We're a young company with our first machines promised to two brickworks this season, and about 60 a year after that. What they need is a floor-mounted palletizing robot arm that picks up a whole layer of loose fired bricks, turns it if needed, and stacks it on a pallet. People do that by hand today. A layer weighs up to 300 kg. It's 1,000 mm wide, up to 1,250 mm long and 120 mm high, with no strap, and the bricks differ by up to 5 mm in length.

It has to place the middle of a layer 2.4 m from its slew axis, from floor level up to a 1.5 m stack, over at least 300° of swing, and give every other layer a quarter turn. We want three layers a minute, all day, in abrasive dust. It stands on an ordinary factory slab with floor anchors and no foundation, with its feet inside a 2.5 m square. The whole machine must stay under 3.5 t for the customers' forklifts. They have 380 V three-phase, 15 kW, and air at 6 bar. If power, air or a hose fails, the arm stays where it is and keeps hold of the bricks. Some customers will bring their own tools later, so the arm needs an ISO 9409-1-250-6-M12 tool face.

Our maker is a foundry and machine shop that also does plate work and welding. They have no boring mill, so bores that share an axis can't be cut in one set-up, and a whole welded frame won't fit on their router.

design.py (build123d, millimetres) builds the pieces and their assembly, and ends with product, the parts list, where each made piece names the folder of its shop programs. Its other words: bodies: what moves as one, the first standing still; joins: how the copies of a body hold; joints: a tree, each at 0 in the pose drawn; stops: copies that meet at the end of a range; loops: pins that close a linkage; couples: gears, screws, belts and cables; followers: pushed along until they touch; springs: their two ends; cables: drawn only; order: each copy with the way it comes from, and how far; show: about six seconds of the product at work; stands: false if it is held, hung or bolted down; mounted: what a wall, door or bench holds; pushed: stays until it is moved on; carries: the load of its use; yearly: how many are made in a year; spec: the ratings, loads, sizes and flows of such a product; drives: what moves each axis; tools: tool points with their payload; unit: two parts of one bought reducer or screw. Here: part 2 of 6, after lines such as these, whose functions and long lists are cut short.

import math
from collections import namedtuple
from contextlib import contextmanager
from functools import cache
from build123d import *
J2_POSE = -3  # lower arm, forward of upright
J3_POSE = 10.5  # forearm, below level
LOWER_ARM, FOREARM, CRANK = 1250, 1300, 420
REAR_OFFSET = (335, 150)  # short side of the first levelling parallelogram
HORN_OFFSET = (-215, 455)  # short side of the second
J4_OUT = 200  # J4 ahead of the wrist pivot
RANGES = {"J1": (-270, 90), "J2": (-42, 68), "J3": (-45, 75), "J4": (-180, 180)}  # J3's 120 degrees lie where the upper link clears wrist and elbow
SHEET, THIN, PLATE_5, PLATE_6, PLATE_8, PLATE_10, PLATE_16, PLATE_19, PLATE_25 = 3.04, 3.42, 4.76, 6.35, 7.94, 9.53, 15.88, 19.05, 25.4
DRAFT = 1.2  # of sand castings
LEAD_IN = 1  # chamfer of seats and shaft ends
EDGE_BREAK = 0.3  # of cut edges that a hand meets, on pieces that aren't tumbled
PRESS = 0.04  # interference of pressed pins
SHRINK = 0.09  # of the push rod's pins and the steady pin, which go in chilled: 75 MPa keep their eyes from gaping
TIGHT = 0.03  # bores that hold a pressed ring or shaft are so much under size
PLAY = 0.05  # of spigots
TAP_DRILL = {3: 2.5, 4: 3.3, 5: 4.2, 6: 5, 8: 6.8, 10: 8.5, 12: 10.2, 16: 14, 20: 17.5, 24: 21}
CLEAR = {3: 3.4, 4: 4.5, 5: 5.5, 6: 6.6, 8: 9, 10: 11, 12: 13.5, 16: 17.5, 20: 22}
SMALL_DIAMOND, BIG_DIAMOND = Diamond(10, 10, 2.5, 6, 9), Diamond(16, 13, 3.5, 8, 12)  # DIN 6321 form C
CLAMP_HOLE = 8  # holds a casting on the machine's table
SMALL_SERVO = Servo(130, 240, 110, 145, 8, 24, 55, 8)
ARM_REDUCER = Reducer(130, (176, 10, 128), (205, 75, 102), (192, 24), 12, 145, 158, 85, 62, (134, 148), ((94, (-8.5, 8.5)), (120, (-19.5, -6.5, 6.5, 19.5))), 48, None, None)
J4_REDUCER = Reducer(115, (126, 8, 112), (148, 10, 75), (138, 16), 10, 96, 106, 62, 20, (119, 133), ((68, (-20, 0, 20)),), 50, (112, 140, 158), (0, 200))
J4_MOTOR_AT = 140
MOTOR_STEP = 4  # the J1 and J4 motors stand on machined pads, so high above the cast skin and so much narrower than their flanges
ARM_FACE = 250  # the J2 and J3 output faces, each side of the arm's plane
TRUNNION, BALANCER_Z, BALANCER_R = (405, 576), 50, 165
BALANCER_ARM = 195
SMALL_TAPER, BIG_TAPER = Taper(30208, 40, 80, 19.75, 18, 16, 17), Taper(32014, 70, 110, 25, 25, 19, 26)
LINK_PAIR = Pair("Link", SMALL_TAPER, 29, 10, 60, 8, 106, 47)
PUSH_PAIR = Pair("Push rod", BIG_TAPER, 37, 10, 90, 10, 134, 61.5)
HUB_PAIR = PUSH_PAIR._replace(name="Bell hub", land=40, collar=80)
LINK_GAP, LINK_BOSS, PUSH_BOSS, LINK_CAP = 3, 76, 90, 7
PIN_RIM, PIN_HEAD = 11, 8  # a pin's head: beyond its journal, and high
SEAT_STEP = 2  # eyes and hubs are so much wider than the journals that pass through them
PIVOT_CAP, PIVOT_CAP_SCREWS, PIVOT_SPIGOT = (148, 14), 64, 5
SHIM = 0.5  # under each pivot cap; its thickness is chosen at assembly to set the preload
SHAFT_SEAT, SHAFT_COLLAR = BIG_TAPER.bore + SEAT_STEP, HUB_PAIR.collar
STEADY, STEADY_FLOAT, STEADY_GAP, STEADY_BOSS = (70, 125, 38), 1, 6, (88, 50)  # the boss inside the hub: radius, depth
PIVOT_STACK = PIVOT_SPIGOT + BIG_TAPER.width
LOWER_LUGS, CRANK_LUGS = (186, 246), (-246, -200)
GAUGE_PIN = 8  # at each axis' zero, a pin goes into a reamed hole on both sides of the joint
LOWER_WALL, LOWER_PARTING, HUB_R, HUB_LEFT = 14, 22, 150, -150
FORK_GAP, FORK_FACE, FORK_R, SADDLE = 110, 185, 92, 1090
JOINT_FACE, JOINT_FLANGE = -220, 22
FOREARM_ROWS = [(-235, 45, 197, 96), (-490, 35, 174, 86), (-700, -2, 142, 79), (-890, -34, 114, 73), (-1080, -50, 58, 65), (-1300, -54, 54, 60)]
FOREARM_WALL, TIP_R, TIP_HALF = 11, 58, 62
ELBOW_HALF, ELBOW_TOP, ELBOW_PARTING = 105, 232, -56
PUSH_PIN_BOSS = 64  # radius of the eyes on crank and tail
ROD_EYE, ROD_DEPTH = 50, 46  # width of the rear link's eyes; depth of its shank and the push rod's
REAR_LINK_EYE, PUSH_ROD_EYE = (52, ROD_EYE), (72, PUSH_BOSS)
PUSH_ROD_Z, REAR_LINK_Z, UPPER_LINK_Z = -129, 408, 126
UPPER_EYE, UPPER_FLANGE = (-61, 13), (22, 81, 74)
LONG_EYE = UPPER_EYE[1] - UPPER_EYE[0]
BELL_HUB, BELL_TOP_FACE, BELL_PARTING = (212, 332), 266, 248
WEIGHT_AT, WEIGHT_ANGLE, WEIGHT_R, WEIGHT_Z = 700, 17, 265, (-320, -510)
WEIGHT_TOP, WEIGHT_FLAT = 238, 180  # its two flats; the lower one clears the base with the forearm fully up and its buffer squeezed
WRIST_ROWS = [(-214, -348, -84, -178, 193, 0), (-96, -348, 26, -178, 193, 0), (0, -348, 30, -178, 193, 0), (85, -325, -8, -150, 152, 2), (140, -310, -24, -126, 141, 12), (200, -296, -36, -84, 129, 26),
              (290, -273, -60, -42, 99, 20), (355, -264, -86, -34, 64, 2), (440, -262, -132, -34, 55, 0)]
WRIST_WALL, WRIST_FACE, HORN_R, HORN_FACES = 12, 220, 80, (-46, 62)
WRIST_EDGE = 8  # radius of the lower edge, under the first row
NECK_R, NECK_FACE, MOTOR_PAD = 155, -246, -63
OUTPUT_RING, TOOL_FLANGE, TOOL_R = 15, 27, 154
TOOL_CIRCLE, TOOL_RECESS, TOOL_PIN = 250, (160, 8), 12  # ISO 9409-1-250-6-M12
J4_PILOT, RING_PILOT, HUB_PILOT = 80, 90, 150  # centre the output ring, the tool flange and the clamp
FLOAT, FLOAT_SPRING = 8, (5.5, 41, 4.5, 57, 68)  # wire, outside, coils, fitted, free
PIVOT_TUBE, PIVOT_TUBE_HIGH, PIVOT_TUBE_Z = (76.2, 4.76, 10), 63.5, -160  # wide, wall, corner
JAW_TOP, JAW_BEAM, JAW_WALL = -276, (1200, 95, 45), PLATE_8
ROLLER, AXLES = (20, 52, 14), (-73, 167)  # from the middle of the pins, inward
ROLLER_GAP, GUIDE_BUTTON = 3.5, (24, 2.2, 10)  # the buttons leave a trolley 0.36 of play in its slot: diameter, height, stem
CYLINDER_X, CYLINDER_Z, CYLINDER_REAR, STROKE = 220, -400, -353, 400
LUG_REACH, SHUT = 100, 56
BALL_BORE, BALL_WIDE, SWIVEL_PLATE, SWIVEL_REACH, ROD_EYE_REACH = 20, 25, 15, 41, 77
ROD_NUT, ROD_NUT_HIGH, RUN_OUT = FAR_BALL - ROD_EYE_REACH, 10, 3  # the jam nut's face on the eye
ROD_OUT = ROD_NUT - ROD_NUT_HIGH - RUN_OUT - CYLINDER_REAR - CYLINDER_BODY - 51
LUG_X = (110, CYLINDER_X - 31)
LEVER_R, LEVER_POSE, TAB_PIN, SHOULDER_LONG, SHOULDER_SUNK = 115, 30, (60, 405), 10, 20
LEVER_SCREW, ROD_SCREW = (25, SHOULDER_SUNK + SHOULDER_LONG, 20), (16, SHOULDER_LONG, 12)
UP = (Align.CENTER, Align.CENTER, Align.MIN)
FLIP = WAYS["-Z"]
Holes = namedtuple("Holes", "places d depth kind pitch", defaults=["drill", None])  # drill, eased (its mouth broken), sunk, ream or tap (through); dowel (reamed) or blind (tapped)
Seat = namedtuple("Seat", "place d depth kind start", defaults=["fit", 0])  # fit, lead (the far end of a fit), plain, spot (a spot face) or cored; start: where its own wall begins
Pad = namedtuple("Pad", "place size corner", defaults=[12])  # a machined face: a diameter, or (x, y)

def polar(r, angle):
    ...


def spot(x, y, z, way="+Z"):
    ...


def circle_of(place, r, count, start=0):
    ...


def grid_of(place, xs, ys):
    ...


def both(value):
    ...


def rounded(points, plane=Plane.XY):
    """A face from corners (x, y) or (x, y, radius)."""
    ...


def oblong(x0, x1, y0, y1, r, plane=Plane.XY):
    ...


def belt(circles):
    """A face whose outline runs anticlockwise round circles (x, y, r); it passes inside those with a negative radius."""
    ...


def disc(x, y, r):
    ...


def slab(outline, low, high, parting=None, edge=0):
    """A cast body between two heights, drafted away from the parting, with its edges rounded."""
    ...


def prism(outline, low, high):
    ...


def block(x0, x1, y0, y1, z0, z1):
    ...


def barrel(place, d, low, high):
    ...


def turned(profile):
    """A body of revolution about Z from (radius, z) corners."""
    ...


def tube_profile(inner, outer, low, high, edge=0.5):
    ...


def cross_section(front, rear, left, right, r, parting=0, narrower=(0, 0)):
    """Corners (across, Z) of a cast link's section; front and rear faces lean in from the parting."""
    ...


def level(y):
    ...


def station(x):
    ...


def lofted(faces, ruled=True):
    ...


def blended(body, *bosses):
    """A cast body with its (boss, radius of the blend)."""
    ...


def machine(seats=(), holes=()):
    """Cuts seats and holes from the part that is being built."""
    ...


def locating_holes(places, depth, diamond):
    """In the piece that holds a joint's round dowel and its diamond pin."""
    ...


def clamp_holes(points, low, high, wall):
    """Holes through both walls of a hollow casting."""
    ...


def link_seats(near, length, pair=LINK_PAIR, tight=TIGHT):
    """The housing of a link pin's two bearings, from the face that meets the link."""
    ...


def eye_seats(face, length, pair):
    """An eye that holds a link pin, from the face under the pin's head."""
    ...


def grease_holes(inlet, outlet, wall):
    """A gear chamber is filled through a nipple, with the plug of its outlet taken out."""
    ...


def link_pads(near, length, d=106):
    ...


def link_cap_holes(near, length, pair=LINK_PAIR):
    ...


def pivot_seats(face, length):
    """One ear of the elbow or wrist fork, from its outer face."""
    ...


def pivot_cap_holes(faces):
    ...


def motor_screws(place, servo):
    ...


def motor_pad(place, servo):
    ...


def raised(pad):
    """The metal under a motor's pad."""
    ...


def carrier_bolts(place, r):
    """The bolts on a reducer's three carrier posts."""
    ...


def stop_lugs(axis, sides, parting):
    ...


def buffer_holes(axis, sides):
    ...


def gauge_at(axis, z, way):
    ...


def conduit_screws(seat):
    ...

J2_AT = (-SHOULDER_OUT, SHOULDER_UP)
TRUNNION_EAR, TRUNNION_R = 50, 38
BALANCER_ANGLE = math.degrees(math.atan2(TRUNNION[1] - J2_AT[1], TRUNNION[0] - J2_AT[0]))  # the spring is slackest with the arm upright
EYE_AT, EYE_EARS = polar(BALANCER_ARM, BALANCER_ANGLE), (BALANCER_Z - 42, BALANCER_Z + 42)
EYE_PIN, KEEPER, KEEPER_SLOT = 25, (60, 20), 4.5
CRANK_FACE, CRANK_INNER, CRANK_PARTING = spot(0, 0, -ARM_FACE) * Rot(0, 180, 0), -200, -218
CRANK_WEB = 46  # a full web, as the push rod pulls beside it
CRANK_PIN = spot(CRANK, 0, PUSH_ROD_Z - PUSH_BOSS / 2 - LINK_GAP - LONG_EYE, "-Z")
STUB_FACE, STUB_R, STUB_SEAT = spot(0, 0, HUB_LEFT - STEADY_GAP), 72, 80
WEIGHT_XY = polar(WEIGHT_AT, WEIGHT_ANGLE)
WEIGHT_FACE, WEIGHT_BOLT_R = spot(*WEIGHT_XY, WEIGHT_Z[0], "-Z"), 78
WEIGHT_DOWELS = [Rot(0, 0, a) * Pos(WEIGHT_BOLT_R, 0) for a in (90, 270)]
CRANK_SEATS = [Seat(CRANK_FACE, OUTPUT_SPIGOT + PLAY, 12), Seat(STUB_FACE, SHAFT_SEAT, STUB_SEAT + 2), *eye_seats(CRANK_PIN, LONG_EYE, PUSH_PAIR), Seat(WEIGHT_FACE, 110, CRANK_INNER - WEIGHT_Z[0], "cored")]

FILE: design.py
CRANK_HOLES = [Holes(carrier_bolts(CRANK_FACE, ARM_REDUCER), 16, ARM_FACE + CRANK_INNER, "tap"),
               buffer_holes("J3", CRANK_LUGS), Holes([gauge_at("J3", CRANK_LUGS[0], "-Z")], GAUGE_PIN, 14, "dowel"),
               Holes(circle_of(WEIGHT_FACE, WEIGHT_BOLT_R, 4, 45), 20, 48, "blind"), *locating_holes([WEIGHT_FACE * p for p in WEIGHT_DOWELS], 22, BIG_DIAMOND),
               Holes([spot(x, y, CRANK_INNER) for x, y in ((225, -55), (150, 130), (325, -45), (490, 215), (530, 75))], CLAMP_HOLE, CRANK_WEB)]


@cache
def crank_skin():
    with BuildPart() as crank:
        add(slab(belt([(0, 0, 140), (CRANK, 0, PUSH_PIN_BOSS + 6), (*WEIGHT_XY, 106)]), CRANK_INNER - CRANK_WEB, CRANK_INNER, CRANK_PARTING, 3))
        add(slab(disc(0, 0, HUB_R), -ARM_FACE, CRANK_INNER, CRANK_PARTING, 2))
        add(slab(disc(0, 0, STUB_R), CRANK_INNER - 5, STUB_FACE.position.Z, CRANK_PARTING, 2))
        add(slab(disc(CRANK, 0, PUSH_PIN_BOSS), CRANK_PIN.position.Z, CRANK_PIN.position.Z + LONG_EYE, CRANK_PARTING, 3))
        add(slab(disc(*WEIGHT_XY, 102), WEIGHT_Z[0], -230, CRANK_PARTING, 2))
        add(stop_lugs("J3", CRANK_LUGS, CRANK_PARTING))
    return crank.part


@cache
def make_crank():
    with BuildPart() as crank:
        add(crank_skin())
        machine(CRANK_SEATS, CRANK_HOLES)
    return crank.part


# ---------------------------------------------------------------- counterweight: z = 0 lies on the crank
WEIGHT_THICK, WEIGHT_FLOOR, WEIGHT_RIM, WEIGHT_DISCS = WEIGHT_Z[0] - WEIGHT_Z[1], 50, 56, 5  # a cast cup filled with steel discs
WEIGHT_FLATS = [(Rot(0, 0, 90 + RANGES["J3"][0]), WEIGHT_FLAT), (Rot(0, 0, J3_POSE - 90), WEIGHT_TOP)]
WEIGHT_BOLTS = circle_of(Pos(), WEIGHT_BOLT_R, 4, 45)
WEIGHT_PADS = [Pad(FLIP, 200), Pad(Pos(0, 0, WEIGHT_FLOOR), 200)]
WEIGHT_HOLES = [Holes([Pos(0, 0, WEIGHT_FLOOR) * p for p in WEIGHT_BOLTS], CLEAR[20], WEIGHT_FLOOR), Holes([p * FLIP for p in WEIGHT_DOWELS], 16, 22, "dowel"),
                Holes(circle_of(Pos(0, 0, WEIGHT_FLOOR - 3), 135, 2), CLAMP_HOLE, WEIGHT_FLOOR - 6)]


def weight_limits(inset):
    return [turn * oblong(-2 * WEIGHT_R, flat - inset, *both(2 * WEIGHT_R), 10) for turn, flat in WEIGHT_FLATS]


@cache
def counterweight_skin():
    r, inside = WEIGHT_R, WEIGHT_R - WEIGHT_RIM
    with BuildPart() as hollow:
        add(turned([(0, WEIGHT_FLOOR), (102, WEIGHT_FLOOR), (104, WEIGHT_FLOOR - 3), (inside - 4, WEIGHT_FLOOR - 3, 8), (inside, WEIGHT_THICK + 1), (0, WEIGHT_THICK + 1)]))
        for limit in weight_limits(WEIGHT_RIM - 4):
            add(slab(limit, 0, WEIGHT_THICK + 2, WEIGHT_THICK + 2), mode=Mode.INTERSECT)
    with BuildPart() as cup:
        add(turned([(0, 0), (102, 0), (104, 3), (r, 3, 10), (r - 4, WEIGHT_THICK, 36), (0, WEIGHT_THICK)]))
        for limit in weight_limits(0):
            add(slab(limit, -1, WEIGHT_THICK + 1, 13), mode=Mode.INTERSECT)
        add(hollow.part, mode=Mode.SUBTRACT)
    return cup.part


@cache
def make_counterweight():
    with BuildPart() as weight:
        add(counterweight_skin())
        machine(holes=WEIGHT_HOLES)
    return weight.part


# ---------------------------------------------------------------- rear link and push rod: origin on the lower pin, Y along the link
ROD_SEATS = [s for y in (0, LOWER_ARM) for s in eye_seats(spot(0, y, ROD_EYE / 2), ROD_EYE, LINK_PAIR)]
ROD_PADS = [Pad(spot(0, y, z, way), 86) for y in (0, LOWER_ARM) for z, way in ((ROD_EYE / 2, "+Z"), (-ROD_EYE / 2, "-Z"))]
ROD_HOLES = [Holes([spot(0, y, ROD_EYE / 2) for y in (110, LOWER_ARM - 110)], CLAMP_HOLE, ROD_EYE)]
# The push rod carries 50 kN at rest and 110 kN at J3's peak torque, 45 from the eyes that hold its pins: 67 and 147 MPa in their journals
PUSH_EYES = [spot(0, 0, -PUSH_BOSS / 2, "-Z"), spot(0, LOWER_ARM, PUSH_BOSS / 2)]
PUSH_SEATS = [s for eye in PUSH_EYES for s in link_seats(eye, PUSH_BOSS, PUSH_PAIR)]
PUSH_PADS = [p for eye in PUSH_EYES for p in link_pads(eye, PUSH_BOSS, PUSH_PAIR.cap - 1)]
PUSH_HOLES = [link_cap_holes(eye, PUSH_BOSS, PUSH_PAIR) for eye in PUSH_EYES]


@cache
def rod_skin(eye, width):
    neck, end = 120, LOWER_ARM
    side = ROD_DEPTH / 2 + neck
    y = round(math.sqrt((eye + neck + 18) ** 2 - side ** 2))
    outline = belt([(0, 0, eye - 2), (side, y, -neck), (side, end - y, -neck), (0, end, eye - 2), (-side, end - y, -neck), (-side, y, -neck)])
    with BuildPart() as rod:
        add(slab(outline, -ROD_EYE / 2 + 2, ROD_EYE / 2 - 2, edge=6))
        add([slab(disc(0, y, eye), -width / 2, width / 2, edge=4) for y in (0, end)])
    return rod.part


@cache
def make_rear_link():
    with BuildPart() as link:
        add(rod_skin(*REAR_LINK_EYE))
        machine(ROD_SEATS, ROD_HOLES)
    return link.part


@cache
def make_push_rod():
    with BuildPart() as rod:
        add(rod_skin(*PUSH_ROD_EYE))
        machine(PUSH_SEATS, [*PUSH_HOLES, *ROD_HOLES])
    return rod.part


# ---------------------------------------------------------------- elbow housing and forearm: origin on the elbow, the wrist pivot on -X
JOINT_MID = 120
JOINT = Plane(origin=(JOINT_FACE, JOINT_MID, 0), x_dir=(0, 0, 1), z_dir=(-1, 0, 0)).location  # x across the arm
JOINT_SCREWS = grid_of(Pos(), (-82, -41, 0, 41, 82), both(95))
JOINT_DOWELS = [Pos(x, y) * Rot(0, 0, math.degrees(math.atan2(y, x))) for x, y in ((62, 97), (-62, -97))]
ELBOW_LAND = 55
ELBOW_FACES = [spot(0, 0, ELBOW_HALF), spot(0, 0, -ELBOW_HALF, "-Z")]
TAIL_PIN, TAIL_SIDES = spot(CRANK, 0, PUSH_ROD_Z + PUSH_BOSS / 2 + LINK_GAP + LONG_EYE), (-76, -30)
TAIL_RIB = 24
ELBOW_SEATS = [*(Seat(f, SHAFT_SEAT, ELBOW_LAND) for f in ELBOW_FACES), Seat(ELBOW_FACES[0], SHAFT_SEAT + 4, 2 * ELBOW_HALF - ELBOW_LAND, "cored", ELBOW_LAND), *eye_seats(TAIL_PIN, LONG_EYE, PUSH_PAIR)]
ELBOW_PADS = [*(Pad(f, 112) for f in ELBOW_FACES), *link_pads(TAIL_PIN, LONG_EYE, 116), Pad(JOINT, (196, 216))]
ELBOW_HOLES = [Holes([JOINT * p for p in JOINT_SCREWS], 12, 24, "blind"), *locating_holes([JOINT * p for p in JOINT_DOWELS], 18, SMALL_DIAMOND),
               Holes([spot(235, 110, TAIL_SIDES[1]), spot(320, 40, TAIL_SIDES[1])], CLAMP_HOLE, TAIL_SIDES[1] - TAIL_SIDES[0])]


@cache
def elbow_housing_skin():
    outline = rounded([(JOINT_FACE - 40, -20), (15, -80, 70), (194, 110, 40), (180, ELBOW_TOP + 4, 28), (JOINT_FACE - 40, ELBOW_TOP + 4)])
    with BuildPart() as housing:
        add(slab(outline, -ELBOW_HALF + 2, ELBOW_HALF - 2, ELBOW_PARTING, 10))
        add(block(JOINT_FACE - 60, JOINT_FACE, -100, 300, -150, 150), mode=Mode.SUBTRACT)
        add(slab(disc(0, 0, 62), -ELBOW_HALF, ELBOW_HALF, ELBOW_PARTING))
        add(slab(oblong(-150, -70, 62, 120, 8), ELBOW_HALF - 10, ELBOW_HALF - 1, 0))  # the pad on its side
        add(slab(belt([(105, 45, 20), (CRANK, 0, PUSH_PIN_BOSS - 8), (150, 195, 25)]), *TAIL_SIDES, ELBOW_PARTING, 5))  # the tail
        add(slab(disc(CRANK, 0, PUSH_PIN_BOSS), TAIL_PIN.position.Z - LONG_EYE, TAIL_PIN.position.Z, ELBOW_PARTING, 3))
    return housing.part


@cache
def elbow_housing_room():
    with BuildPart() as room:
        add(prism(rounded([(JOINT_FACE + 36, -18, 10), (5, -58, 30), (176, 114, 25), (164, ELBOW_TOP - 13, 15), (JOINT_FACE + 36, ELBOW_TOP - 13, 10)]), -89, 89))
        add(barrel(Pos(), 116, -100, 100), mode=Mode.SUBTRACT)
        add(block(20, 200, -20, ELBOW_TOP, ELBOW_PARTING - TAIL_RIB / 2, ELBOW_PARTING + TAIL_RIB / 2), mode=Mode.SUBTRACT)  # a rib ties the tail to the hub and the top wall
        add(JOINT * prism(oblong(-76, 76, -66, 66, 20), -50, 60))
        extrude(oblong(-182, -62, -30, 84, 30, level(10)), 130)  # the harness comes in from below
    return room.part


@cache
def make_elbow_housing():
    with BuildPart() as housing:
        add(elbow_housing_skin())
        fillet(housing.faces().sort_by(Axis.X)[0].edges(), EDGE_BREAK)
        add(elbow_housing_room(), mode=Mode.SUBTRACT)
        machine(ELBOW_SEATS, ELBOW_HOLES)
    return housing.part


TIP_FACES = [spot(-FOREARM, 0, TIP_HALF), spot(-FOREARM, 0, -TIP_HALF, "-Z")]
FOREARM_CONDUIT = spot(-1010, 17, -80, "-Z") * Rot(0, 0, 90)
FOREARM_SEATS = [Seat(TIP_FACES[0], SHAFT_SEAT, 2 * TIP_HALF), Seat(TIP_FACES[1], SHAFT_SEAT, 35, "lead")]
FOREARM_PADS = [*(Pad(f, 104) for f in TIP_FACES), Pad(JOINT * FLIP, (196, 216))]
FOREARM_HOLES = [Holes([JOINT * Pos(0, 0, JOINT_FLANGE) * p for p in JOINT_SCREWS], CLEAR[12], JOINT_FLANGE),
                 Holes([JOINT * FLIP * p for p in (Pos(62, -97), Pos(-62, 97))], 10, JOINT_FLANGE, "ream"), Holes(conduit_screws(FOREARM_CONDUIT), 6, 14, "blind"),
                 clamp_holes([(-330, 115), (-620, 84), (-1190, 2)], -95, 95, 50)]


def forearm_loft(wall, rows):
    return lofted([rounded(cross_section(low + wall, high - wall, wall - half, half - wall, 6 if wall else 9), station(x)) for x, low, high, half in rows])


@cache
def forearm_skin():
    with BuildPart() as arm:
        add(forearm_loft(0, FOREARM_ROWS))
        add(JOINT * prism(oblong(-102, 102, -110, 110, 8), 0, JOINT_FLANGE))
        add(slab(disc(-FOREARM, 0, TIP_R + 2), -TIP_HALF, TIP_HALF, edge=3))
        add(slab(rounded([(-492, 160), (-270, 180), (-270, 197), (-492, 181)]), -76, 76))  # the raised pad on its back
        add(FOREARM_CONDUIT * slab(oblong(-40, 40, -20, 20, 8), -16, 0, -16))
    return arm.part


@cache
def forearm_room():
    with BuildPart() as room:
        add(forearm_loft(FOREARM_WALL, [(JOINT_FACE + 70, *FOREARM_ROWS[0][1:]), *FOREARM_ROWS[:-1], (-1235, -53, 57, 62)]))
        add(prism(belt([(-880, 41, 32), (-730, 65, 32)]), -120, -30))  # the harness leaves on the left
    return room.part


@cache
def make_forearm():
    with BuildPart() as arm:
        add(forearm_skin())
        add(forearm_room(), mode=Mode.SUBTRACT)
        machine(FOREARM_SEATS, FOREARM_HOLES)
    return arm.part


# ---------------------------------------------------------------- bell crank: origin on the elbow
BELL_BACK, BELL_RIM, BELL_WEB = 234, 280, 253
BELL_BOSSES = [(spot(0, 0, BELL_HUB[0], "-Z"), BELL_HUB[1] - BELL_HUB[0]),
               (spot(*HORN_OFFSET, UPPER_LINK_Z - UPPER_EYE[0] + LINK_GAP, "-Z"), BELL_TOP_FACE - UPPER_LINK_Z + UPPER_EYE[0] - LINK_GAP),
               (spot(*REAR_OFFSET, REAR_LINK_Z - ROD_EYE / 2 - LINK_GAP), 132)]
BELL_PAIRS = (HUB_PAIR, LINK_PAIR, LINK_PAIR)
BELL_SEATS = [s for boss, pair in zip(BELL_BOSSES, BELL_PAIRS) for s in link_seats(*boss, pair)]
BELL_PADS = [p for boss, pair in zip(BELL_BOSSES, BELL_PAIRS) for p in link_pads(*boss, pair.cap)]
BELL_HOLES = [*(link_cap_holes(*boss, pair) for boss, pair in zip(BELL_BOSSES, BELL_PAIRS)), Holes([spot(-75, 290, BELL_WEB), spot(90, 170, BELL_WEB)], CLAMP_HOLE, BELL_WEB - BELL_BACK)]


@cache
def bell_crank_skin():
    def outline(inset):
        return belt([(0, 0, 60 - inset), (*REAR_OFFSET, 54 - inset), (150, 420, -178 - inset), (*HORN_OFFSET, 52 - inset)])

    rise = rounded([(-300, BELL_TOP_FACE - 4), (-215, BELL_TOP_FACE - 4), (-150, BELL_RIM), (20, BELL_RIM + 8), (300, 360), (420, 360), (420, 420), (-300, 420)], level(560))
    with BuildPart() as crank:
        add(slab(outline(0), BELL_BACK, 365, BELL_PARTING))
        extrude(rise, 700, mode=Mode.SUBTRACT)
        extrude(Pos(0, 0, BELL_WEB) * outline(19), 130, taper=-DRAFT, mode=Mode.SUBTRACT)
        for end, top in (((-120, 350), BELL_RIM - 6), ((310, 139), 300)):  # ribs
            add(slab(belt([(0, 0, 10), (*end, 9)]), BELL_WEB - 3, top, 0, 4))
        for (face, length), r in zip(BELL_BOSSES, (71, 59, 58)):
            ends = sorted((face.position.Z, (face * Pos(0, 0, -length)).position.Z))
            add(slab(disc(face.position.X, face.position.Y, r + 1), *ends, BELL_PARTING, 3))
            add(face * Pos(0, 0, -length) * FLIP * turned([(0, 0), (r + 2, 0), (r + 12, 40), (0, 40)]), mode=Mode.SUBTRACT)  # room for the cap
        add(slab(belt([(HORN_OFFSET[0] + 10, HORN_OFFSET[1] - 20, 40), (HORN_OFFSET[0] + 50, HORN_OFFSET[1] - 110, 40)]), 212, BELL_BACK + 4, BELL_PARTING))
        add(slab(oblong(HORN_OFFSET[0] - 50, HORN_OFFSET[0] + 30, HORN_OFFSET[1] + 10, HORN_OFFSET[1] + 61, 8), 196, BELL_TOP_FACE - 2, BELL_PARTING))  # flat on the top boss
    return crank.part


@cache
def make_bell_crank():
    with BuildPart() as crank:
        add(bell_crank_skin())
        machine(BELL_SEATS, BELL_HOLES)
    return crank.part


# ---------------------------------------------------------------- half of the upper link: origin on its eye, X to the flange
UPPER_JOINT = Plane(origin=(FOREARM / 2, 0, 0), x_dir=(0, 0, -1), z_dir=(1, 0, 0)).location
UPPER_SCREWS = grid_of(Pos(), (-54, 0, 54), both(65))
UPPER_DOWELS = grid_of(Pos(), both(27), [68])
UPPER_SEATS = eye_seats(spot(0, 0, UPPER_EYE[1]), LONG_EYE, LINK_PAIR)[:1]
UPPER_PADS = [Pad(spot(0, 0, UPPER_EYE[1]), 88), Pad(spot(0, 0, UPPER_EYE[0], "-Z"), 88), Pad(UPPER_JOINT, (140, 154))]
UPPER_HOLES = [Holes([UPPER_JOINT * p for p in UPPER_SCREWS], CLEAR[12], UPPER_FLANGE[0]), Holes([UPPER_JOINT * p for p in UPPER_DOWELS], 8, UPPER_FLANGE[0], "ream"),
               Holes(grid_of(spot(38, 0, UPPER_EYE[1]), [0], both(18)), 6, 12, "blind")]


@cache
def upper_link_half_skin():
    thick, high, wide = UPPER_FLANGE
    with BuildPart() as half:
        add(slab(disc(0, 0, 51), *UPPER_EYE, 0, 4))
        add(slab(oblong(0, 110, -47, 47, 6), -27, UPPER_EYE[1] - 2, 0, 3))
        add(slab(oblong(88, FOREARM / 2 - 8, -51, 51, 10), -30, 30, edge=7))
        for side in (1, -1):
            pocket = Pos(0, 0, 8 * side) * oblong(112, FOREARM / 2 - 46, -26, 26, 12)
            extrude(pocket if side > 0 else -pocket, 30, taper=-15, mode=Mode.SUBTRACT)
        add(UPPER_JOINT * prism(oblong(-wide, wide, -high, high, 12), -thick, 0))
    return half.part


@cache
def make_upper_link_half():
    with BuildPart() as half:
        add(upper_link_half_skin())
        machine(UPPER_SEATS, UPPER_HOLES)
    return half.part


# ---------------------------------------------------------------- wrist housing: origin on the wrist pivot
NECK = spot(-J4_OUT, NECK_FACE, 0, "-Y")
J4_MOTOR_PAD = spot(-J4_OUT, MOTOR_PAD, -J4_MOTOR_AT, "+Y")
WRIST_FACES = [spot(0, 0, WRIST_FACE), spot(0, 0, -WRIST_FACE, "-Z")]
HORN_PIN, HORN_LONG = spot(*HORN_OFFSET, HORN_FACES[1]), HORN_FACES[1] - HORN_FACES[0]
COVER_SEAT = Pos(-183, 138, 141) * Rot(-10, 0, 0) * Pos(0, 0, 4)
COVER, COVER_SCREWS = (56, 102), grid_of(Pos(), both(18), both(40))
FRONT_PAD = spot(-301, 207, 24, "-X") * Rot(0, 0, 90) * Rot(0, 13, 0)
SENSOR_PAD = spot(-356, -105, 4, "-X") * Rot(0, 0, 90)
HORN_CLAMP = (-180, 345)
CHAMBER_TOP = -134
CHAMBER_ROOF = spot(-J4_OUT, CHAMBER_TOP, 0, "-Y")
J4_GREASE = [spot(-J4_OUT + x, -120, -J4_MOTOR_AT - 78, "-Z") for x in both(30)]
WRIST_SEATS = [*(s for f in WRIST_FACES for s in pivot_seats(f, 60)), *link_seats(HORN_PIN, HORN_LONG, tight=2 * TIGHT),
               Seat(NECK, 2 * J4_REDUCER.case[0] + PLAY, 20), Seat(CHAMBER_ROOF, 80, 8), Seat(J4_MOTOR_PAD, SMALL_SERVO.spigot + PLAY, 16)]
WRIST_PADS = [*(Pad(f, 148) for f in WRIST_FACES), *link_pads(HORN_PIN, HORN_LONG, 136), Pad(NECK, 2 * NECK_R - 2), motor_pad(J4_MOTOR_PAD, SMALL_SERVO)]
WRIST_HOLES = [pivot_cap_holes(WRIST_FACES), link_cap_holes(HORN_PIN, HORN_LONG), Holes(circle_of(NECK, *J4_REDUCER.screws, 11.25), 10, 18, "blind"),
               Holes(motor_screws(J4_MOTOR_PAD, SMALL_SERVO), 8, 16, "tap"), Holes([COVER_SEAT * p for p in COVER_SCREWS], 6, 30, "tap"),
               Holes(grid_of(FRONT_PAD, both(26), both(34)), 8, 24, "tap"), Holes(grid_of(SENSOR_PAD, [0], (-17, 0, 17)), 6, 8, "blind"), *grease_holes(*J4_GREASE, WRIST_WALL),
               Holes(grid_of(spot(-108, -16, 193), both(14), (-12, 0, 12)), 3, 5, "blind"), Holes([spot(NECK_R - J4_OUT, NECK_FACE + 11, 0, "+X")], GAUGE_PIN, 10, "dowel"),
               Holes([spot(-106, y, z, way) for z in (-112, -150) for y, way in ((CHAMBER_TOP + 14, "+Y"), (NECK_FACE, "-Y"))], CLAMP_HOLE, 62),
               Holes([spot(-62, -98, 195), spot(-62, -98, -195, "-Z"), spot(-270, -20, 195)], CLAMP_HOLE, 50), clamp_holes([HORN_CLAMP], -45, 95, 46)]


def wrist_section(wall, y, front, rear, left, right, narrower):
    return rounded(cross_section(front + wall, rear - wall, left + wall, right - wall, 26 - wall, narrower=(0, narrower)), level(y))

def wrist_loft(wall, rows):
    faces = [wrist_section(wall, *row) for row in rows]
    crease = [row[0] for row in rows].index(0)
    return [lofted(faces[:crease + 1]), lofted(faces[crease:], ruled=False)]


@cache
def wrist_housing_skin():
    edge = [wrist_section(WRIST_EDGE - out, WRIST_ROWS[0][0] - down, *WRIST_ROWS[0][1:]) for out, down in (polar(WRIST_EDGE, a) for a in (90, 60, 30, 0))]
    body = blended(union(lofted(edge, ruled=False), *wrist_loft(0, WRIST_ROWS)), (FRONT_PAD * prism(oblong(-46, 46, -52, 52, 14), -16, 0), 6),
                   (COVER_SEAT * prism(oblong(-31, 31, -54, 54, 10), -19, 0), 3))
    with BuildPart() as wrist:
        add(body)
        add(slab(disc(0, 0, 82), -WRIST_FACE, WRIST_FACE, edge=3))
        add(NECK * FLIP * turned([(0, 0), (NECK_R, 0), (NECK_R, 22), (140, 42), (0, 42)]))
        add(NECK * FLIP * barrel(Pos(), 2 * NECK_R - 4, 5, 126) & block(-260, 0, -300, 0, -190, 190))
        add(slab(disc(*HORN_OFFSET, HORN_R + 1), *HORN_FACES, 0, 8))
        add(slab(disc(*HORN_CLAMP, 7), 60, 71.5, 0))  # a flat boss starts the drill of a clamp hole
        add(prism(oblong(-J4_OUT - 78, -J4_OUT + 78, -180, MOTOR_PAD - MOTOR_STEP, 4), -J4_MOTOR_AT - 78, -60))  # motor pedestal
        add(raised(WRIST_PADS[-1]))
        add(SENSOR_PAD * slab(oblong(-13, 13, -30, 30, 6), -12, 0, -12, 3))
    return wrist.part


@cache
def wrist_housing_room():
    with BuildPart() as room:
        add(wrist_loft(WRIST_WALL, [(CHAMBER_TOP + 14, -348, 2, -178, 193, 0), *WRIST_ROWS[1:-1], (398, -263, -108, -34, 50, 0)]))
        add([block(-J4_OUT - 78, -J4_OUT + 78, -200, MOTOR_PAD - MOTOR_STEP, -300, -63), raised(WRIST_PADS[-1])], mode=Mode.SUBTRACT)
        add([barrel(f, 156, -58, 10) for f in WRIST_FACES], mode=Mode.SUBTRACT)
        add(prism(rounded([(-60, CHAMBER_TOP + 15), (150, -260), (150, 240), (-58, 240), (-72, 150)]), -TIP_HALF - 6, TIP_HALF + 6))  # the forearm's slot
        add(barrel(Pos(), 172, -WRIST_FACE + 58, WRIST_FACE - 58) & block(-45, 100, -100, 100, -200, 200))
        add(block(-J4_OUT - 82, -J4_OUT + 106, MOTOR_PAD - MOTOR_STEP, 260, -300, -68) - raised(WRIST_PADS[-1]))  # the motor's pocket
        extrude(rounded([(-156, -260), (-156, -172), (-140, -128, 25), (-3, -58, 60), (141, -86, 100), (260, -52), (260, -260)], station(-400)), 119)
        add(NECK * FLIP * turned([(0, -50), (121, -50), (121, 40), (118, 44), (118, CHAMBER_TOP - NECK_FACE), (32, CHAMBER_TOP - NECK_FACE), (32, 150), (0, 150)]))  # gear chamber
        add(barrel(J4_MOTOR_PAD, 62, -125, -18))
        extrude(oblong(-J4_OUT - 66, -J4_OUT + 66, -J4_MOTOR_AT - 66, -75, 12, level(MOTOR_PAD - 16)), 87)  # the pinion's chamber
        extrude(level(CHAMBER_TOP + 16) * (oblong(-334, -104, 60, 179, 14) - disc(-J4_OUT, 0, 131)), 90)  # cores out the corners beside the gear chamber
        extrude(level(CHAMBER_TOP) * (oblong(-269, -134, -166, -70, 12) - disc(-J4_OUT, 0, 131)), 74)
        nose = Solid.extrude(rounded([(-208, -165, 8), (-169, -165, 8), (-151, -122), (CHAMBER_TOP, -112), (CHAMBER_TOP, -60), (-208, -60)], station(-334)), Vector(94, 0, 0))
        add(nose - barrel(NECK, 262, -200, 0))
        heel = rounded([(-122, -205), (-96, -205), (-30, CHAMBER_TOP - 1), (-122, CHAMBER_TOP - 1)])
        add([prism(heel, *across) - barrel(NECK, 262, -200, 0) for across in ((-165, -80), (80, 178))])
        add(prism(rounded([(-120, -172), (-68, -172), (-40, -146), (-62, CHAMBER_TOP + 2), (-120, CHAMBER_TOP + 2)]), -81, 81) - barrel(NECK, 260, -200, 0))
        add(COVER_SEAT * prism(oblong(-10, 10, -30, 30, 8), -30, 30))
        add(slab(disc(*HORN_CLAMP, 7), 51, 62, 62), mode=Mode.SUBTRACT)  # the clamp hole's boss goes through the wall
    return room.part


@cache
def make_wrist_housing():
    with BuildPart() as wrist:
        add(wrist_housing_skin())
        chamfer(wrist.faces().sort_by(Axis.Y)[0].edges(), EDGE_BREAK)
        add(wrist_housing_room(), mode=Mode.SUBTRACT)
        machine(WRIST_SEATS, WRIST_HOLES)
    return wrist.part


# ================================================================ turned pieces: (radius, z) profiles
def turned_piece(profile, holes=()):
    with BuildPart() as piece:
        with BuildSketch(Plane.XZ):
            Polygon(*profile, align=None)
        revolve(axis=Axis.Z)
        machine(holes=holes)
    return piece.part


def shaft_profile(d, low, high):
    r = d / 2
    return [(0, low), (r - LEAD_IN, low), (r, low + LEAD_IN), (r, high - LEAD_IN), (r - LEAD_IN, high), (0, high)]


# ---------------------------------------------------------------- link pins: z = 0 is under the head
# The end plate clamps both cones on a spacer, which is ground to suit its pair of bearings for 0.03 of preload.
def spacer_length(pair):
    return LINK_GAP + pair.seat - pair.taper.width


def journal_length(pair):
    return 2 * pair.taper.width + pair.land - 0.3


def pin_profile(eye, pair=LINK_PAIR, grip=PRESS):
    bore, end = pair.taper.bore, -eye - spacer_length(pair) - journal_length(pair)
    head, r, seat = bore / 2 + PIN_RIM, (bore + PRESS / 2) / 2, (bore + SEAT_STEP + grip) / 2
    return [(0, end), (r - LEAD_IN, end), (r, end + LEAD_IN), (r, -eye), (seat, 4 - eye), (seat, 0), (head, 0), (head, PIN_HEAD - 1), (head - 1, PIN_HEAD), (0, PIN_HEAD)]


END_SCREWS = circle_of(Pos(), 25, 6)


def end_holes(end):
    """In a large journal: the thread that draws it into its seat, and those of the end plate."""
    return [Holes([end], 16, 28, "blind"), Holes([end * p for p in END_SCREWS], 10, 24, "blind")]


def pin_holes(eye):
    head = spot(0, 0, PIN_HEAD)
    return [Holes([spot(0, 0, pin_profile(eye)[0][1], "-Z"), head], 12, 24, "blind"), Holes(circle_of(head, 25.5, 4, 45), 6, PIN_HEAD, "tap")]  # the head's threads draw the pin


PUSH_PIN_PROFILE = pin_profile(LONG_EYE, PUSH_PAIR, SHRINK)
PUSH_PIN_HOLES = [Holes([spot(0, 0, PIN_HEAD)], 20, 32, "blind"), *end_holes(spot(0, 0, PUSH_PIN_PROFILE[0][1], "-Z"))]


@cache
def make_short_link_pin():
    return turned_piece(pin_profile(ROD_EYE), pin_holes(ROD_EYE))


@cache
def make_long_link_pin():
    return turned_piece(pin_profile(LONG_EYE), pin_holes(LONG_EYE))


@cache
def make_push_rod_pin():
    return turned_piece(PUSH_PIN_PROFILE, PUSH_PIN_HOLES)


def collar_profile(pair, length):
    return tube_profile(pair.taper.bore + 0.1, pair.collar, 0, length, LEAD_IN)


def cone_spacer_profile(pair, stock=0):
    b = pair.taper
    *sides, (outer, top), (inner, _) = tube_profile(b.bore + 0.2, b.bore + 9, 0, pair.land + 2 * (b.width - b.cone))
    return [*sides, (outer - stock, top + stock), (inner, top + stock)]


def link_cap_profile(pair):
    r, spigot = pair.cap / 2, pair.taper.od / 2
    return [(spigot - 4, -3), (spigot - 0.5, -3), (spigot - PLAY, -2.5), (spigot - PLAY, 0), (r, 0), (r, LINK_CAP - 1), (r - 1, LINK_CAP), (0, LINK_CAP), (0, 3), (spigot - 4, 3)]


def link_cap_screws(pair):
    return Holes(circle_of(Pos(0, 0, LINK_CAP), pair.screws, 4, 45), CLEAR[6], LINK_CAP)


PIN_SPACER_PROFILE, PUSH_SPACER_PROFILE = (collar_profile(pair, spacer_length(pair)) for pair in (LINK_PAIR, PUSH_PAIR))


@cache
def make_pin_spacer():
    return turned_piece(PIN_SPACER_PROFILE)


@cache
def make_push_rod_spacer():
    return turned_piece(PUSH_SPACER_PROFILE)


@cache
def make_link_cone_spacer():
    return turned_piece(cone_spacer_profile(LINK_PAIR))


@cache
def make_push_rod_cone_spacer():
    return turned_piece(cone_spacer_profile(PUSH_PAIR))


@cache
def make_bell_hub_cone_spacer():
    return turned_piece(cone_spacer_profile(HUB_PAIR))


@cache
def make_link_cap():
    return turned_piece(link_cap_profile(LINK_PAIR), [link_cap_screws(LINK_PAIR)])


@cache
def make_large_link_cap():
    return turned_piece(link_cap_profile(PUSH_PAIR), [link_cap_screws(PUSH_PAIR)])


# ---------------------------------------------------------------- elbow and wrist pivots
def pivot_cap_profile(inside):
    r, thick, spigot = PIVOT_CAP[0] / 2, PIVOT_CAP[1], (BIG_TAPER.od - PLAY) / 2
    end = SHIM - PIVOT_SPIGOT
    return [(51, end), (spigot - 0.5, end), (spigot, end + 0.5), (spigot, 0), (r, 0), (r, thick - 1.5), (r - 1.5, thick), *inside, (51, 1)]


PIVOT_CAP_PROFILE = pivot_cap_profile([(0, PIVOT_CAP[1]), (0, 1)])
OPEN_CAP_BORE, OPEN_CAP_SEAL = 82.55, 11
OPEN_CAP_PROFILE = pivot_cap_profile([(OPEN_CAP_BORE / 2, PIVOT_CAP[1]), (OPEN_CAP_BORE / 2, OPEN_CAP_SEAL), (50, OPEN_CAP_SEAL), (50, 1)])  # holds a seal round the elbow shaft
GREASE_AT = Pos(*polar(42, -45), PIVOT_CAP[1])
PIVOT_CAP_HOLES = [Holes(circle_of(Pos(0, 0, PIVOT_CAP[1]), PIVOT_CAP_SCREWS, 3, 15), CLEAR[10], PIVOT_CAP[1]), Holes([GREASE_AT], 6, PIVOT_CAP[1] - 1, "tap")]


def pivot_shaft_profile(ear, hub):
    """A shaft from its left end to its right journal. It is drawn into a light press fit until its collar meets the hub; the journal passes the hub's bore untouched."""
    journal, seat, collar, back = (BIG_TAPER.bore + PRESS / 2) / 2, (SHAFT_SEAT + PRESS / 2) / 2, SHAFT_COLLAR / 2, PIVOT_STACK - ear
    return [*shaft_profile(2 * journal, PIVOT_SPIGOT - ear, 0)[:3], (journal, back), (collar - LEAD_IN, back), (collar, back + LEAD_IN), (collar, -hub - 2), (collar - 0.5, -hub),
            (seat, -hub), (seat, hub - 8), (journal, hub - 1)]


WRIST_SHAFT_PROFILE = [*pivot_shaft_profile(WRIST_FACE, TIP_HALF), *shaft_profile(BIG_TAPER.bore + PRESS / 2, 0, WRIST_FACE - PIVOT_SPIGOT)[3:]]
# The elbow shaft runs on through the bell crank without a shoulder; at 0.5 g the levelling links bend it with 5100 N m at most, or 150 MPa.
# Spacers from the elbow's hub place the bell crank. The fork's cone goes on warm; the hub's inner cone has a light press fit, and its outer one slides.
FORK_CONE, BELL_SHOULDER = FORK_FACE - PIVOT_SPIGOT, BELL_HUB[0] + HUB_PAIR.seat - BIG_TAPER.width
ELBOW_SHAFT_END = BELL_SHOULDER + journal_length(HUB_PAIR)
ELBOW_SHAFT_PROFILE = [*pivot_shaft_profile(FORK_FACE, ELBOW_HALF), ((BIG_TAPER.bore + PRESS / 2) / 2, BELL_SHOULDER + BIG_TAPER.width),
                       ((BIG_TAPER.bore - PRESS / 2) / 2, BELL_SHOULDER + BIG_TAPER.width + 5), *shaft_profile(BIG_TAPER.bore - PRESS / 2, 0, ELBOW_SHAFT_END)[3:]]
ELBOW_SHAFT_HOLES = [Holes([spot(0, 0, -FORK_CONE, "-Z")], 20, 32, "blind"), *end_holes(spot(0, 0, ELBOW_SHAFT_END))]
WRIST_SHAFT_HOLES = [Holes([spot(0, 0, WRIST_SHAFT_PROFILE[-1][1])], 16, 28, "blind"), Holes([spot(0, 0, WRIST_SHAFT_PROFILE[0][1], "-Z")], 20, 32, "blind")]  # to draw it in and out
ELBOW_SPACER_PROFILE = collar_profile(HUB_PAIR, FORK_FACE - PIVOT_STACK - ELBOW_HALF)
WRIST_SPACER_PROFILE = collar_profile(HUB_PAIR, WRIST_FACE - PIVOT_STACK - TIP_HALF)
BELL_SPACER_PROFILE = collar_profile(HUB_PAIR, BELL_SHOULDER - FORK_CONE)
STEADY_END = STEADY_GAP + STEADY[2] - 0.3  # from the crank's stub; 110 kN bend the pin with 75 MPa
STEADY_PIN_PROFILE = [*shaft_profile(SHAFT_SEAT + SHRINK, -STUB_SEAT, 0)[:3], ((SHAFT_SEAT + SHRINK) / 2, 0), (SHAFT_COLLAR / 2, 0), (SHAFT_COLLAR / 2, STEADY_GAP),
                      ((STEADY[0] + PRESS / 2) / 2, STEADY_GAP), *shaft_profile(STEADY[0] + PRESS / 2, 0, STEADY_END)[3:]]
STEADY_PIN_HOLES = end_holes(spot(0, 0, STEADY_END))


@cache
def make_bell_spacer():
    return turned_piece(BELL_SPACER_PROFILE)


@cache
def make_pivot_cap():
    return turned_piece(PIVOT_CAP_PROFILE, PIVOT_CAP_HOLES)


@cache
def make_open_pivot_cap():
    return turned_piece(OPEN_CAP_PROFILE, PIVOT_CAP_HOLES[:1])


@cache
def make_wrist_shaft():
    return turned_piece(WRIST_SHAFT_PROFILE, WRIST_SHAFT_HOLES)


@cache
def make_elbow_shaft():
    return turned_piece(ELBOW_SHAFT_PROFILE, ELBOW_SHAFT_HOLES)


@cache
def make_wrist_spacer():
    return turned_piece(WRIST_SPACER_PROFILE)


@cache
def make_elbow_spacer():
    return turned_piece(ELBOW_SPACER_PROFILE)


@cache
def make_steady_pin():
    return turned_piece(STEADY_PIN_PROFILE, STEADY_PIN_HOLES)


# ---------------------------------------------------------------- J4 output: z = 0 lies on the reducer, z points down
TOOL_BORE = J4_REDUCER.bore
OUTPUT_RING_PROFILE = [(TOOL_BORE / 2, 6), ((J4_PILOT + PLAY) / 2, 6), ((J4_PILOT + PLAY) / 2, 0.5), (J4_PILOT / 2 + 0.5, 0), (J4_REDUCER.carrier, 0), (J4_REDUCER.carrier, 6), (TOOL_R - 3, 6), (TOOL_R - 2, 7),
                       (TOOL_R - 2, OUTPUT_RING), ((RING_PILOT - PLAY) / 2, OUTPUT_RING), ((RING_PILOT - PLAY) / 2, OUTPUT_RING + 4), (RING_PILOT / 2 - 1, OUTPUT_RING + 5), (TOOL_BORE / 2, OUTPUT_RING + 5)]
OUTPUT_BOLTS, OUTPUT_DOWEL = carrier_bolts(Pos(), J4_REDUCER), Rot(0, 0, 20) * Pos(78, 0)  # a diamond pin clocks the flange on the carrier, and passes freely through the ring
OUTPUT_RING_HOLES = [Holes([Pos(0, 0, OUTPUT_RING) * p for p in OUTPUT_BOLTS], CLEAR[12], OUTPUT_RING), Holes([Pos(0, 0, OUTPUT_RING) * OUTPUT_DOWEL], CLEAR[10], OUTPUT_RING)]
RECESS_FLOOR = TOOL_FLANGE - TOOL_RECESS[1]
TOOL_FLANGE_PROFILE = [(RING_PILOT / 2, 0), (TOOL_R - 1, 0), (TOOL_R, 1), (TOOL_R, 20), (TOOL_R - 6, 21), (TOOL_R - 8, TOOL_FLANGE), (TOOL_RECESS[0] / 2 + LEAD_IN, TOOL_FLANGE),
                       (TOOL_RECESS[0] / 2, TOOL_FLANGE - LEAD_IN), (TOOL_RECESS[0] / 2, RECESS_FLOOR), (TOOL_BORE / 2, RECESS_FLOOR), (TOOL_BORE / 2, 6), (RING_PILOT / 2, 6)]
CENTRING_BORE = 133.35
CENTRING_RING_PROFILE = [*tube_profile(CENTRING_BORE, TOOL_RECESS[0] - 2 * PLAY, 0.2 - TOOL_RECESS[1], 0)[:-1], (HUB_PILOT / 2, 0), *tube_profile(CENTRING_BORE, HUB_PILOT, 0, 9)[3:]]
TOOL_SCREWS = circle_of(Pos(), TOOL_CIRCLE / 2, 6, 30)
TOOL_DOWEL = Pos(*polar(TOOL_CIRCLE / 2, 180))
MARK_AT, MARK_SCREWS = Plane(origin=(2 - TOOL_R, 0, 10), x_dir=(0, 1, 0), z_dir=(-1, 0, 0)).location, grid_of(Pos(), both(17), [0])  # the flat for the zero mark
TOOL_FLANGE_CLAMPS = [Holes(circle_of(Pos(0, 0, TOOL_FLANGE), 98, 3), CLAMP_HOLE, TOOL_FLANGE)]
TOOL_COUNTERBORES = Holes([Pos(0, 0, RECESS_FLOOR) * p for p in OUTPUT_BOLTS], 20, 12.5)
TOOL_FLANGE_HOLES = [Holes(TOOL_COUNTERBORES.places, CLEAR[12], RECESS_FLOOR), Holes([OUTPUT_DOWEL * FLIP], 10, 10, "dowel"),
                     Holes([Pos(0, 0, TOOL_FLANGE) * p for p in TOOL_SCREWS], 12, TOOL_FLANGE, "tap"), Holes([Pos(0, 0, TOOL_FLANGE) * TOOL_DOWEL], TOOL_PIN, 16, "dowel"),
                     Holes([spot(TOOL_R, 0, 10, "+X")], GAUGE_PIN, 10, "dowel"), *TOOL_FLANGE_CLAMPS, TOOL_COUNTERBORES, Holes([MARK_AT * p for p in MARK_SCREWS], 4, 8, "blind")]


@cache
def make_centring_ring():
    return turned_piece(CENTRING_RING_PROFILE)


@cache
def make_output_ring():
    return turned_piece(OUTPUT_RING_PROFILE, OUTPUT_RING_HOLES)


@cache
def make_tool_flange():
    with BuildPart() as flange:
        add(turned_piece(TOOL_FLANGE_PROFILE, TOOL_FLANGE_HOLES))
        with Locations(MARK_AT):
            Box(80, 80, 5, align=UP, mode=Mode.SUBTRACT)
    return flange.part


# ---------------------------------------------------------------- balancer: z = 0 at the trunnions, z to the rear
CAN, CAN_WALL, CAN_END, HEAD_HALF, HEAD_RIM = 323.85, 6.35, 430, 22, 36
CAN_BORE, CAN_START = CAN - 2 * CAN_WALL, HEAD_HALF - 6
# Together the springs give 12.5 kN with the arm upright and 28 kN at full reach, and each works over 350 MPa.
# Head, can and cover are pressed together over them and welded shut, so that no screw lets them go.
BALANCER_SPRING, INNER_SPRING = (28, 292, 5, 391, 487), (22, 226, 6.8, 387, 539)  # wire, outside, coils, fitted, free
SPRING_STEP = BALANCER_SPRING[3] - INNER_SPRING[3]
BALANCER_ROD_D, ROD_END_REACH, ROD_END_PITCH = 38.1, 94, 2
ROD_BUSH = (BALANCER_ROD_D + 0.06, 44.45, 38.1)
RIM_R = CAN_BORE / 2 - 0.5
TRUNNION_BUSH, ROD_WIPER = (22.04, 25, 30), 3.2
# The rod runs in two bushes 75 apart, with grease between them: the can's overhang of 80 N m gives 1.3 MPa at their edges. Their guide unscrews from outside, with the can shut.
HEAD_NOSE, GUIDE_D, GUIDE_FLANGE, GUIDE_ENDS = -70, 62, (108, 14), (-60, 58)  # the guide's z = 0 lies on the head's nose
GUIDE_SCREWS, GUIDE_NIPPLE = circle_of(Pos(), 44, 4, 45), spot(0, GUIDE_FLANGE[0] / 2, -GUIDE_FLANGE[1] / 2, "+Y")
ROD_BUSHES = GUIDE_ENDS[0] + ROD_WIPER + 1, GUIDE_ENDS[1] - 1 - ROD_BUSH[2]
ROD_GUIDE_PROFILE = [(ROD_BUSH[1] / 2, GUIDE_ENDS[0] + 0.5), *tube_profile(ROD_BUSH[1] + 1, GUIDE_D, GUIDE_ENDS[0], 0, LEAD_IN)[:3], (GUIDE_D / 2, -GUIDE_FLANGE[1]),
                     *tube_profile(0, GUIDE_FLANGE[0], -GUIDE_FLANGE[1], 0)[1:5], ((GUIDE_D - PLAY) / 2, 0),
                     *tube_profile(ROD_BUSH[1] + 1, GUIDE_D - PLAY, 0, GUIDE_ENDS[1], LEAD_IN)[3:], (ROD_BUSH[1] / 2, GUIDE_ENDS[1] - 0.5)]
ROD_GUIDE_HOLES = [Holes([p * spot(0, 0, -GUIDE_FLANGE[1], "-Z") for p in GUIDE_SCREWS], CLEAR[10], GUIDE_FLANGE[1]), Holes([GUIDE_NIPPLE], TAP_DRILL[6], 34), Holes([GUIDE_NIPPLE], 6, 8, "blind")]
HEAD_PROFILE = [(GUIDE_D / 2, HEAD_NOSE + LEAD_IN), (GUIDE_D / 2 + LEAD_IN, HEAD_NOSE), (75, HEAD_NOSE), (112, -60), (146, -42), (BALANCER_R, 3 - HEAD_HALF), (BALANCER_R, CAN_START - 0.5), (BALANCER_R - 0.5, CAN_START), (RIM_R, CAN_START),
                (RIM_R, HEAD_RIM - 1), (RIM_R - 1, HEAD_RIM), (RIM_R - 6, HEAD_RIM), (RIM_R - 6, HEAD_HALF), (GUIDE_D / 2, HEAD_HALF)]
HEAD_HOLES = [Holes([spot(BALANCER_R, 0, -2, "+X"), spot(-BALANCER_R, 0, -2, "-X")], TRUNNION_BUSH[1], TRUNNION_BUSH[2] + 4, "dowel"),
              Holes([p * spot(0, 0, HEAD_NOSE, "-Z") for p in GUIDE_SCREWS], 10, 20, "blind")]
COVER_IN, COVER_OUT = 6, 20
CAN_COVER_PROFILE = [(RIM_R - 5, -6), (RIM_R - 1, -6), (RIM_R, -5), (RIM_R, 0), (CAN / 2, 0), (CAN / 2, COVER_OUT - 11), (CAN / 2 - 9, COVER_OUT), (0, COVER_OUT), (0, COVER_IN), (RIM_R - 5, COVER_IN)]
JACK_HOLES = [Holes([spot(0, 0, COVER_OUT)], 20, COVER_OUT - COVER_IN, "tap", 1.5)]  # a jack screw in place of the plug pushes the rod out, and the eye pin goes in or out unloaded
PISTON_HUB = (-22, 0)
PISTON_PROFILE = [(CLEAR[20] / 2, PISTON_HUB[0]), (88, PISTON_HUB[0]), (89, PISTON_HUB[0] + 1), (89, -SPRING_STEP), (116, -SPRING_STEP), (116, 0), (146, 0), (146, 11), (143, 14), (25, 14), (25, PISTON_HUB[1]),
                  (CLEAR[20] / 2, PISTON_HUB[1])]
PISTON_AT = HEAD_HALF + BALANCER_SPRING[3]
EYE_WORLD = [a + b for a, b in zip(J2_AT, polar(BALANCER_ARM, BALANCER_ANGLE + J2_POSE))]
EYE_OUT = math.dist(EYE_WORLD, TRUNNION) + 2  # the rod's eye, ahead of the head's middle
BALANCER_ROD = round(EYE_OUT - ROD_END_REACH + 36 + PISTON_AT + PISTON_HUB[0])
BALANCER_ROD_PROFILE = [(0, -BALANCER_ROD), (BALANCER_ROD_D / 2, -BALANCER_ROD), (BALANCER_ROD_D / 2, 0), (0, 0)]
BALANCER_ROD_HOLES = [Holes([Pos()], 20, 36, "blind"), Holes([spot(0, 0, -BALANCER_ROD, "-Z")], 24, 48, "blind", ROD_END_PITCH)]
TRUNNION_PIN = (22 - PLAY / 2, TRUNNION_EAR + 2 + TRUNNION_BUSH[2])
TRUNNION_NIPPLE = spot(0, 0, 8)
TRUNNION_PIN_HOLES = [Holes(circle_of(TRUNNION_NIPPLE, 27, 3), CLEAR[8], 8), Holes([TRUNNION_NIPPLE, spot(0, 0, -TRUNNION_PIN[1], "-Z")], TAP_DRILL[6], 48),
                      Holes([TRUNNION_NIPPLE], 6, 8, "blind")]  # grease goes through the pin and out along the bush
EYE_PIN_END, EYE_PIN_SLOT = 14, PLATE_5 + 0.3  # z = 0 is the left ear's face
EYE_PIN_PROFILE = shaft_profile(EYE_PIN - PLAY / 2, EYE_EARS[0] - EYE_EARS[1], EYE_PIN_END)
EYE_PIN_HOLES = [Holes([spot(0, 0, EYE_PIN_END)], 10, 18, "blind")]


def trunnion_pin_profile(stock=0):
    d, long = TRUNNION_PIN
    return [*shaft_profile(d, -long, 0)[:2], (d / 2 + stock, LEAD_IN + stock - long), (d / 2 + stock, 0), (36, 0), (36, 7), (35, 8), (0, 8)]


@cache
def make_balancer_head():
    return turned_piece(HEAD_PROFILE, HEAD_HOLES)


@cache
def make_rod_guide():
    return turned_piece(ROD_GUIDE_PROFILE, ROD_GUIDE_HOLES)


@cache
def make_balancer_cover():
    return turned_piece(CAN_COVER_PROFILE, JACK_HOLES)


@cache
def make_balancer_piston():
    return turned_piece(PISTON_PROFILE)


@cache
def make_balancer_rod():
    return turned_piece(BALANCER_ROD_PROFILE, BALANCER_ROD_HOLES)


@cache
def make_trunnion_pin():
    return turned_piece(trunnion_pin_profile(), TRUNNION_PIN_HOLES)


@cache
def make_eye_pin():
    with BuildPart() as pin:
        add(turned_piece(EYE_PIN_PROFILE, EYE_PIN_HOLES))
        add(block(-EYE_PIN, KEEPER_SLOT + 0.1 - EYE_PIN / 2, *both(EYE_PIN), 0, EYE_PIN_SLOT), mode=Mode.SUBTRACT)
    return pin.part


@cache
def make_balancer_can():
    return turned_piece([(CAN_BORE / 2, CAN_START), (CAN / 2, CAN_START), (CAN / 2, CAN_END), (CAN_BORE / 2, CAN_END)])


def coil(wire, outside, _, fitted, free):
    return turned_piece([(outside / 2 - wire, 0), (outside / 2, 0), (outside / 2, fitted), (outside / 2 - wire, fitted)])


@cache
def make_balancer_spring():
    return coil(*BALANCER_SPRING)


@cache
def make_inner_spring():
    return coil(*INNER_SPRING)


# ---------------------------------------------------------------- small turned pieces of the clamp
POST_LOW = FLOAT_SPRING[3] - FLOAT
POST_HIGH = 2 * FLOAT_SPRING[3] + PLATE_8
GUIDE_POST_D = 28.575
GUIDE_POST_PROFILE = [(8.25, 0), (GUIDE_POST_D / 2, 0), (GUIDE_POST_D / 2, POST_LOW), (11, POST_LOW), (11, POST_HIGH - 0.5), (10.5, POST_HIGH), (8.25, POST_HIGH)]
SPRING_CAP_PROFILE = [(11.2, -POST_LOW), (13.5, -POST_LOW), (13.5, 0), (28, 0), (28, 3), (27, 4), (8.25, 4), (8.25, 0), (11.2, 0)]
SLEEVE = ROD_OUT + RUN_OUT + 51 - 38 - SHUT
STROKE_SLEEVE_PROFILE = tube_profile(25.3, 50, 0, SLEEVE, LEAD_IN)
SLEEVE_HOLES = [Holes([spot(-25, 0, SLEEVE - 14, "-X")], 6, 13, "tap")]  # for its set screw
ROLLER_OUT = PLATE_10 / 2 + ROLLER_GAP + ROLLER[2]
CIRCLIP_GROOVE, AXLE_HALF = (19, 1.3), ROLLER_OUT + 2.8  # DIN 471, 20 x 1.2
ROLLER_AXLE_PROFILE = [(0, -AXLE_HALF), *tube_profile(0, ROLLER[0] + PRESS / 4, *both(AXLE_HALF))[1:]]
ROLLER_SPACER_PROFILE = tube_profile(ROLLER[0] + 0.5, 27, 0, ROLLER_GAP, 0.3)
GUIDE_BUTTON_PROFILE = [*tube_profile(0, GUIDE_BUTTON[2] + 2 * PRESS, -4.5, 0)[:3], (GUIDE_BUTTON[2] / 2 + PRESS, 0), (GUIDE_BUTTON[0] / 2, 0), *tube_profile(0, GUIDE_BUTTON[0], 0, GUIDE_BUTTON[1], 0.8)[3:]]
CARRIAGE_WIDE = PLATE_10 + 1 + 2 * PLATE_6
# A trolley's pin: z = 0 is under its head. It slides through both carriage plates and the trolley, and a DIN 471 circlip keeps it
TROLLEY_BORE, CLIP_ROOM, CLIP_COLLAR = 20, 0.5, 2.5  # its reamed holes; its end play; its length beyond the groove
TROLLEY_PIN, TROLLEY_GRIP = TROLLEY_BORE - 2 * PLAY, CARRIAGE_WIDE + CLIP_ROOM
TROLLEY_PIN_PROFILE = [*shaft_profile(TROLLEY_PIN, -TROLLEY_GRIP - CIRCLIP_GROOVE[1] - CLIP_COLLAR, 0)[:3], (TROLLEY_PIN / 2, 0), (15.5, 0), (15.5, 4), (14.5, 5), (0, 5)]
END_PLAY = (SHOULDER_LONG - PLATE_10) / 2
LEVER_TOP = JAW_TOP + 2 * PLATE_10 + SHOULDER_LONG
LEVER_BOSS, BOSS_D, BOSS_SPIGOT = PIVOT_TUBE_Z - PIVOT_TUBE_HIGH / 2 - LEVER_TOP - END_PLAY, 50, 44  # the spigot passes both walls of its tube and is welded to each
LEVER_BOSS_PROFILE = [(0, SHOULDER_SUNK), (LEVER_SCREW[0] / 2, SHOULDER_SUNK), (LEVER_SCREW[0] / 2, 0.5), *tube_profile(LEVER_SCREW[0] + 1, BOSS_D, 0, LEVER_BOSS)[:3], (BOSS_D / 2, LEVER_BOSS),
                      (BOSS_SPIGOT / 2, LEVER_BOSS), *shaft_profile(BOSS_SPIGOT, 0, LEVER_BOSS + PIVOT_TUBE_HIGH + 6)[3:]]
LEVER_BOSS_HOLES = [Holes([spot(0, 0, SHOULDER_SUNK, "-Z")], LEVER_SCREW[2], 30, "blind")]
# A cylinder's pin: z = 0 is its shoulder, which a screw in its end draws against ball, spacer and lug. Its thick part slides in the carriage plates.
BALL_SPACER, PIN_SHANK = CYLINDER_X - BALL_WIDE / 2 - LUG_X[1] - PLATE_6 / 2, 25
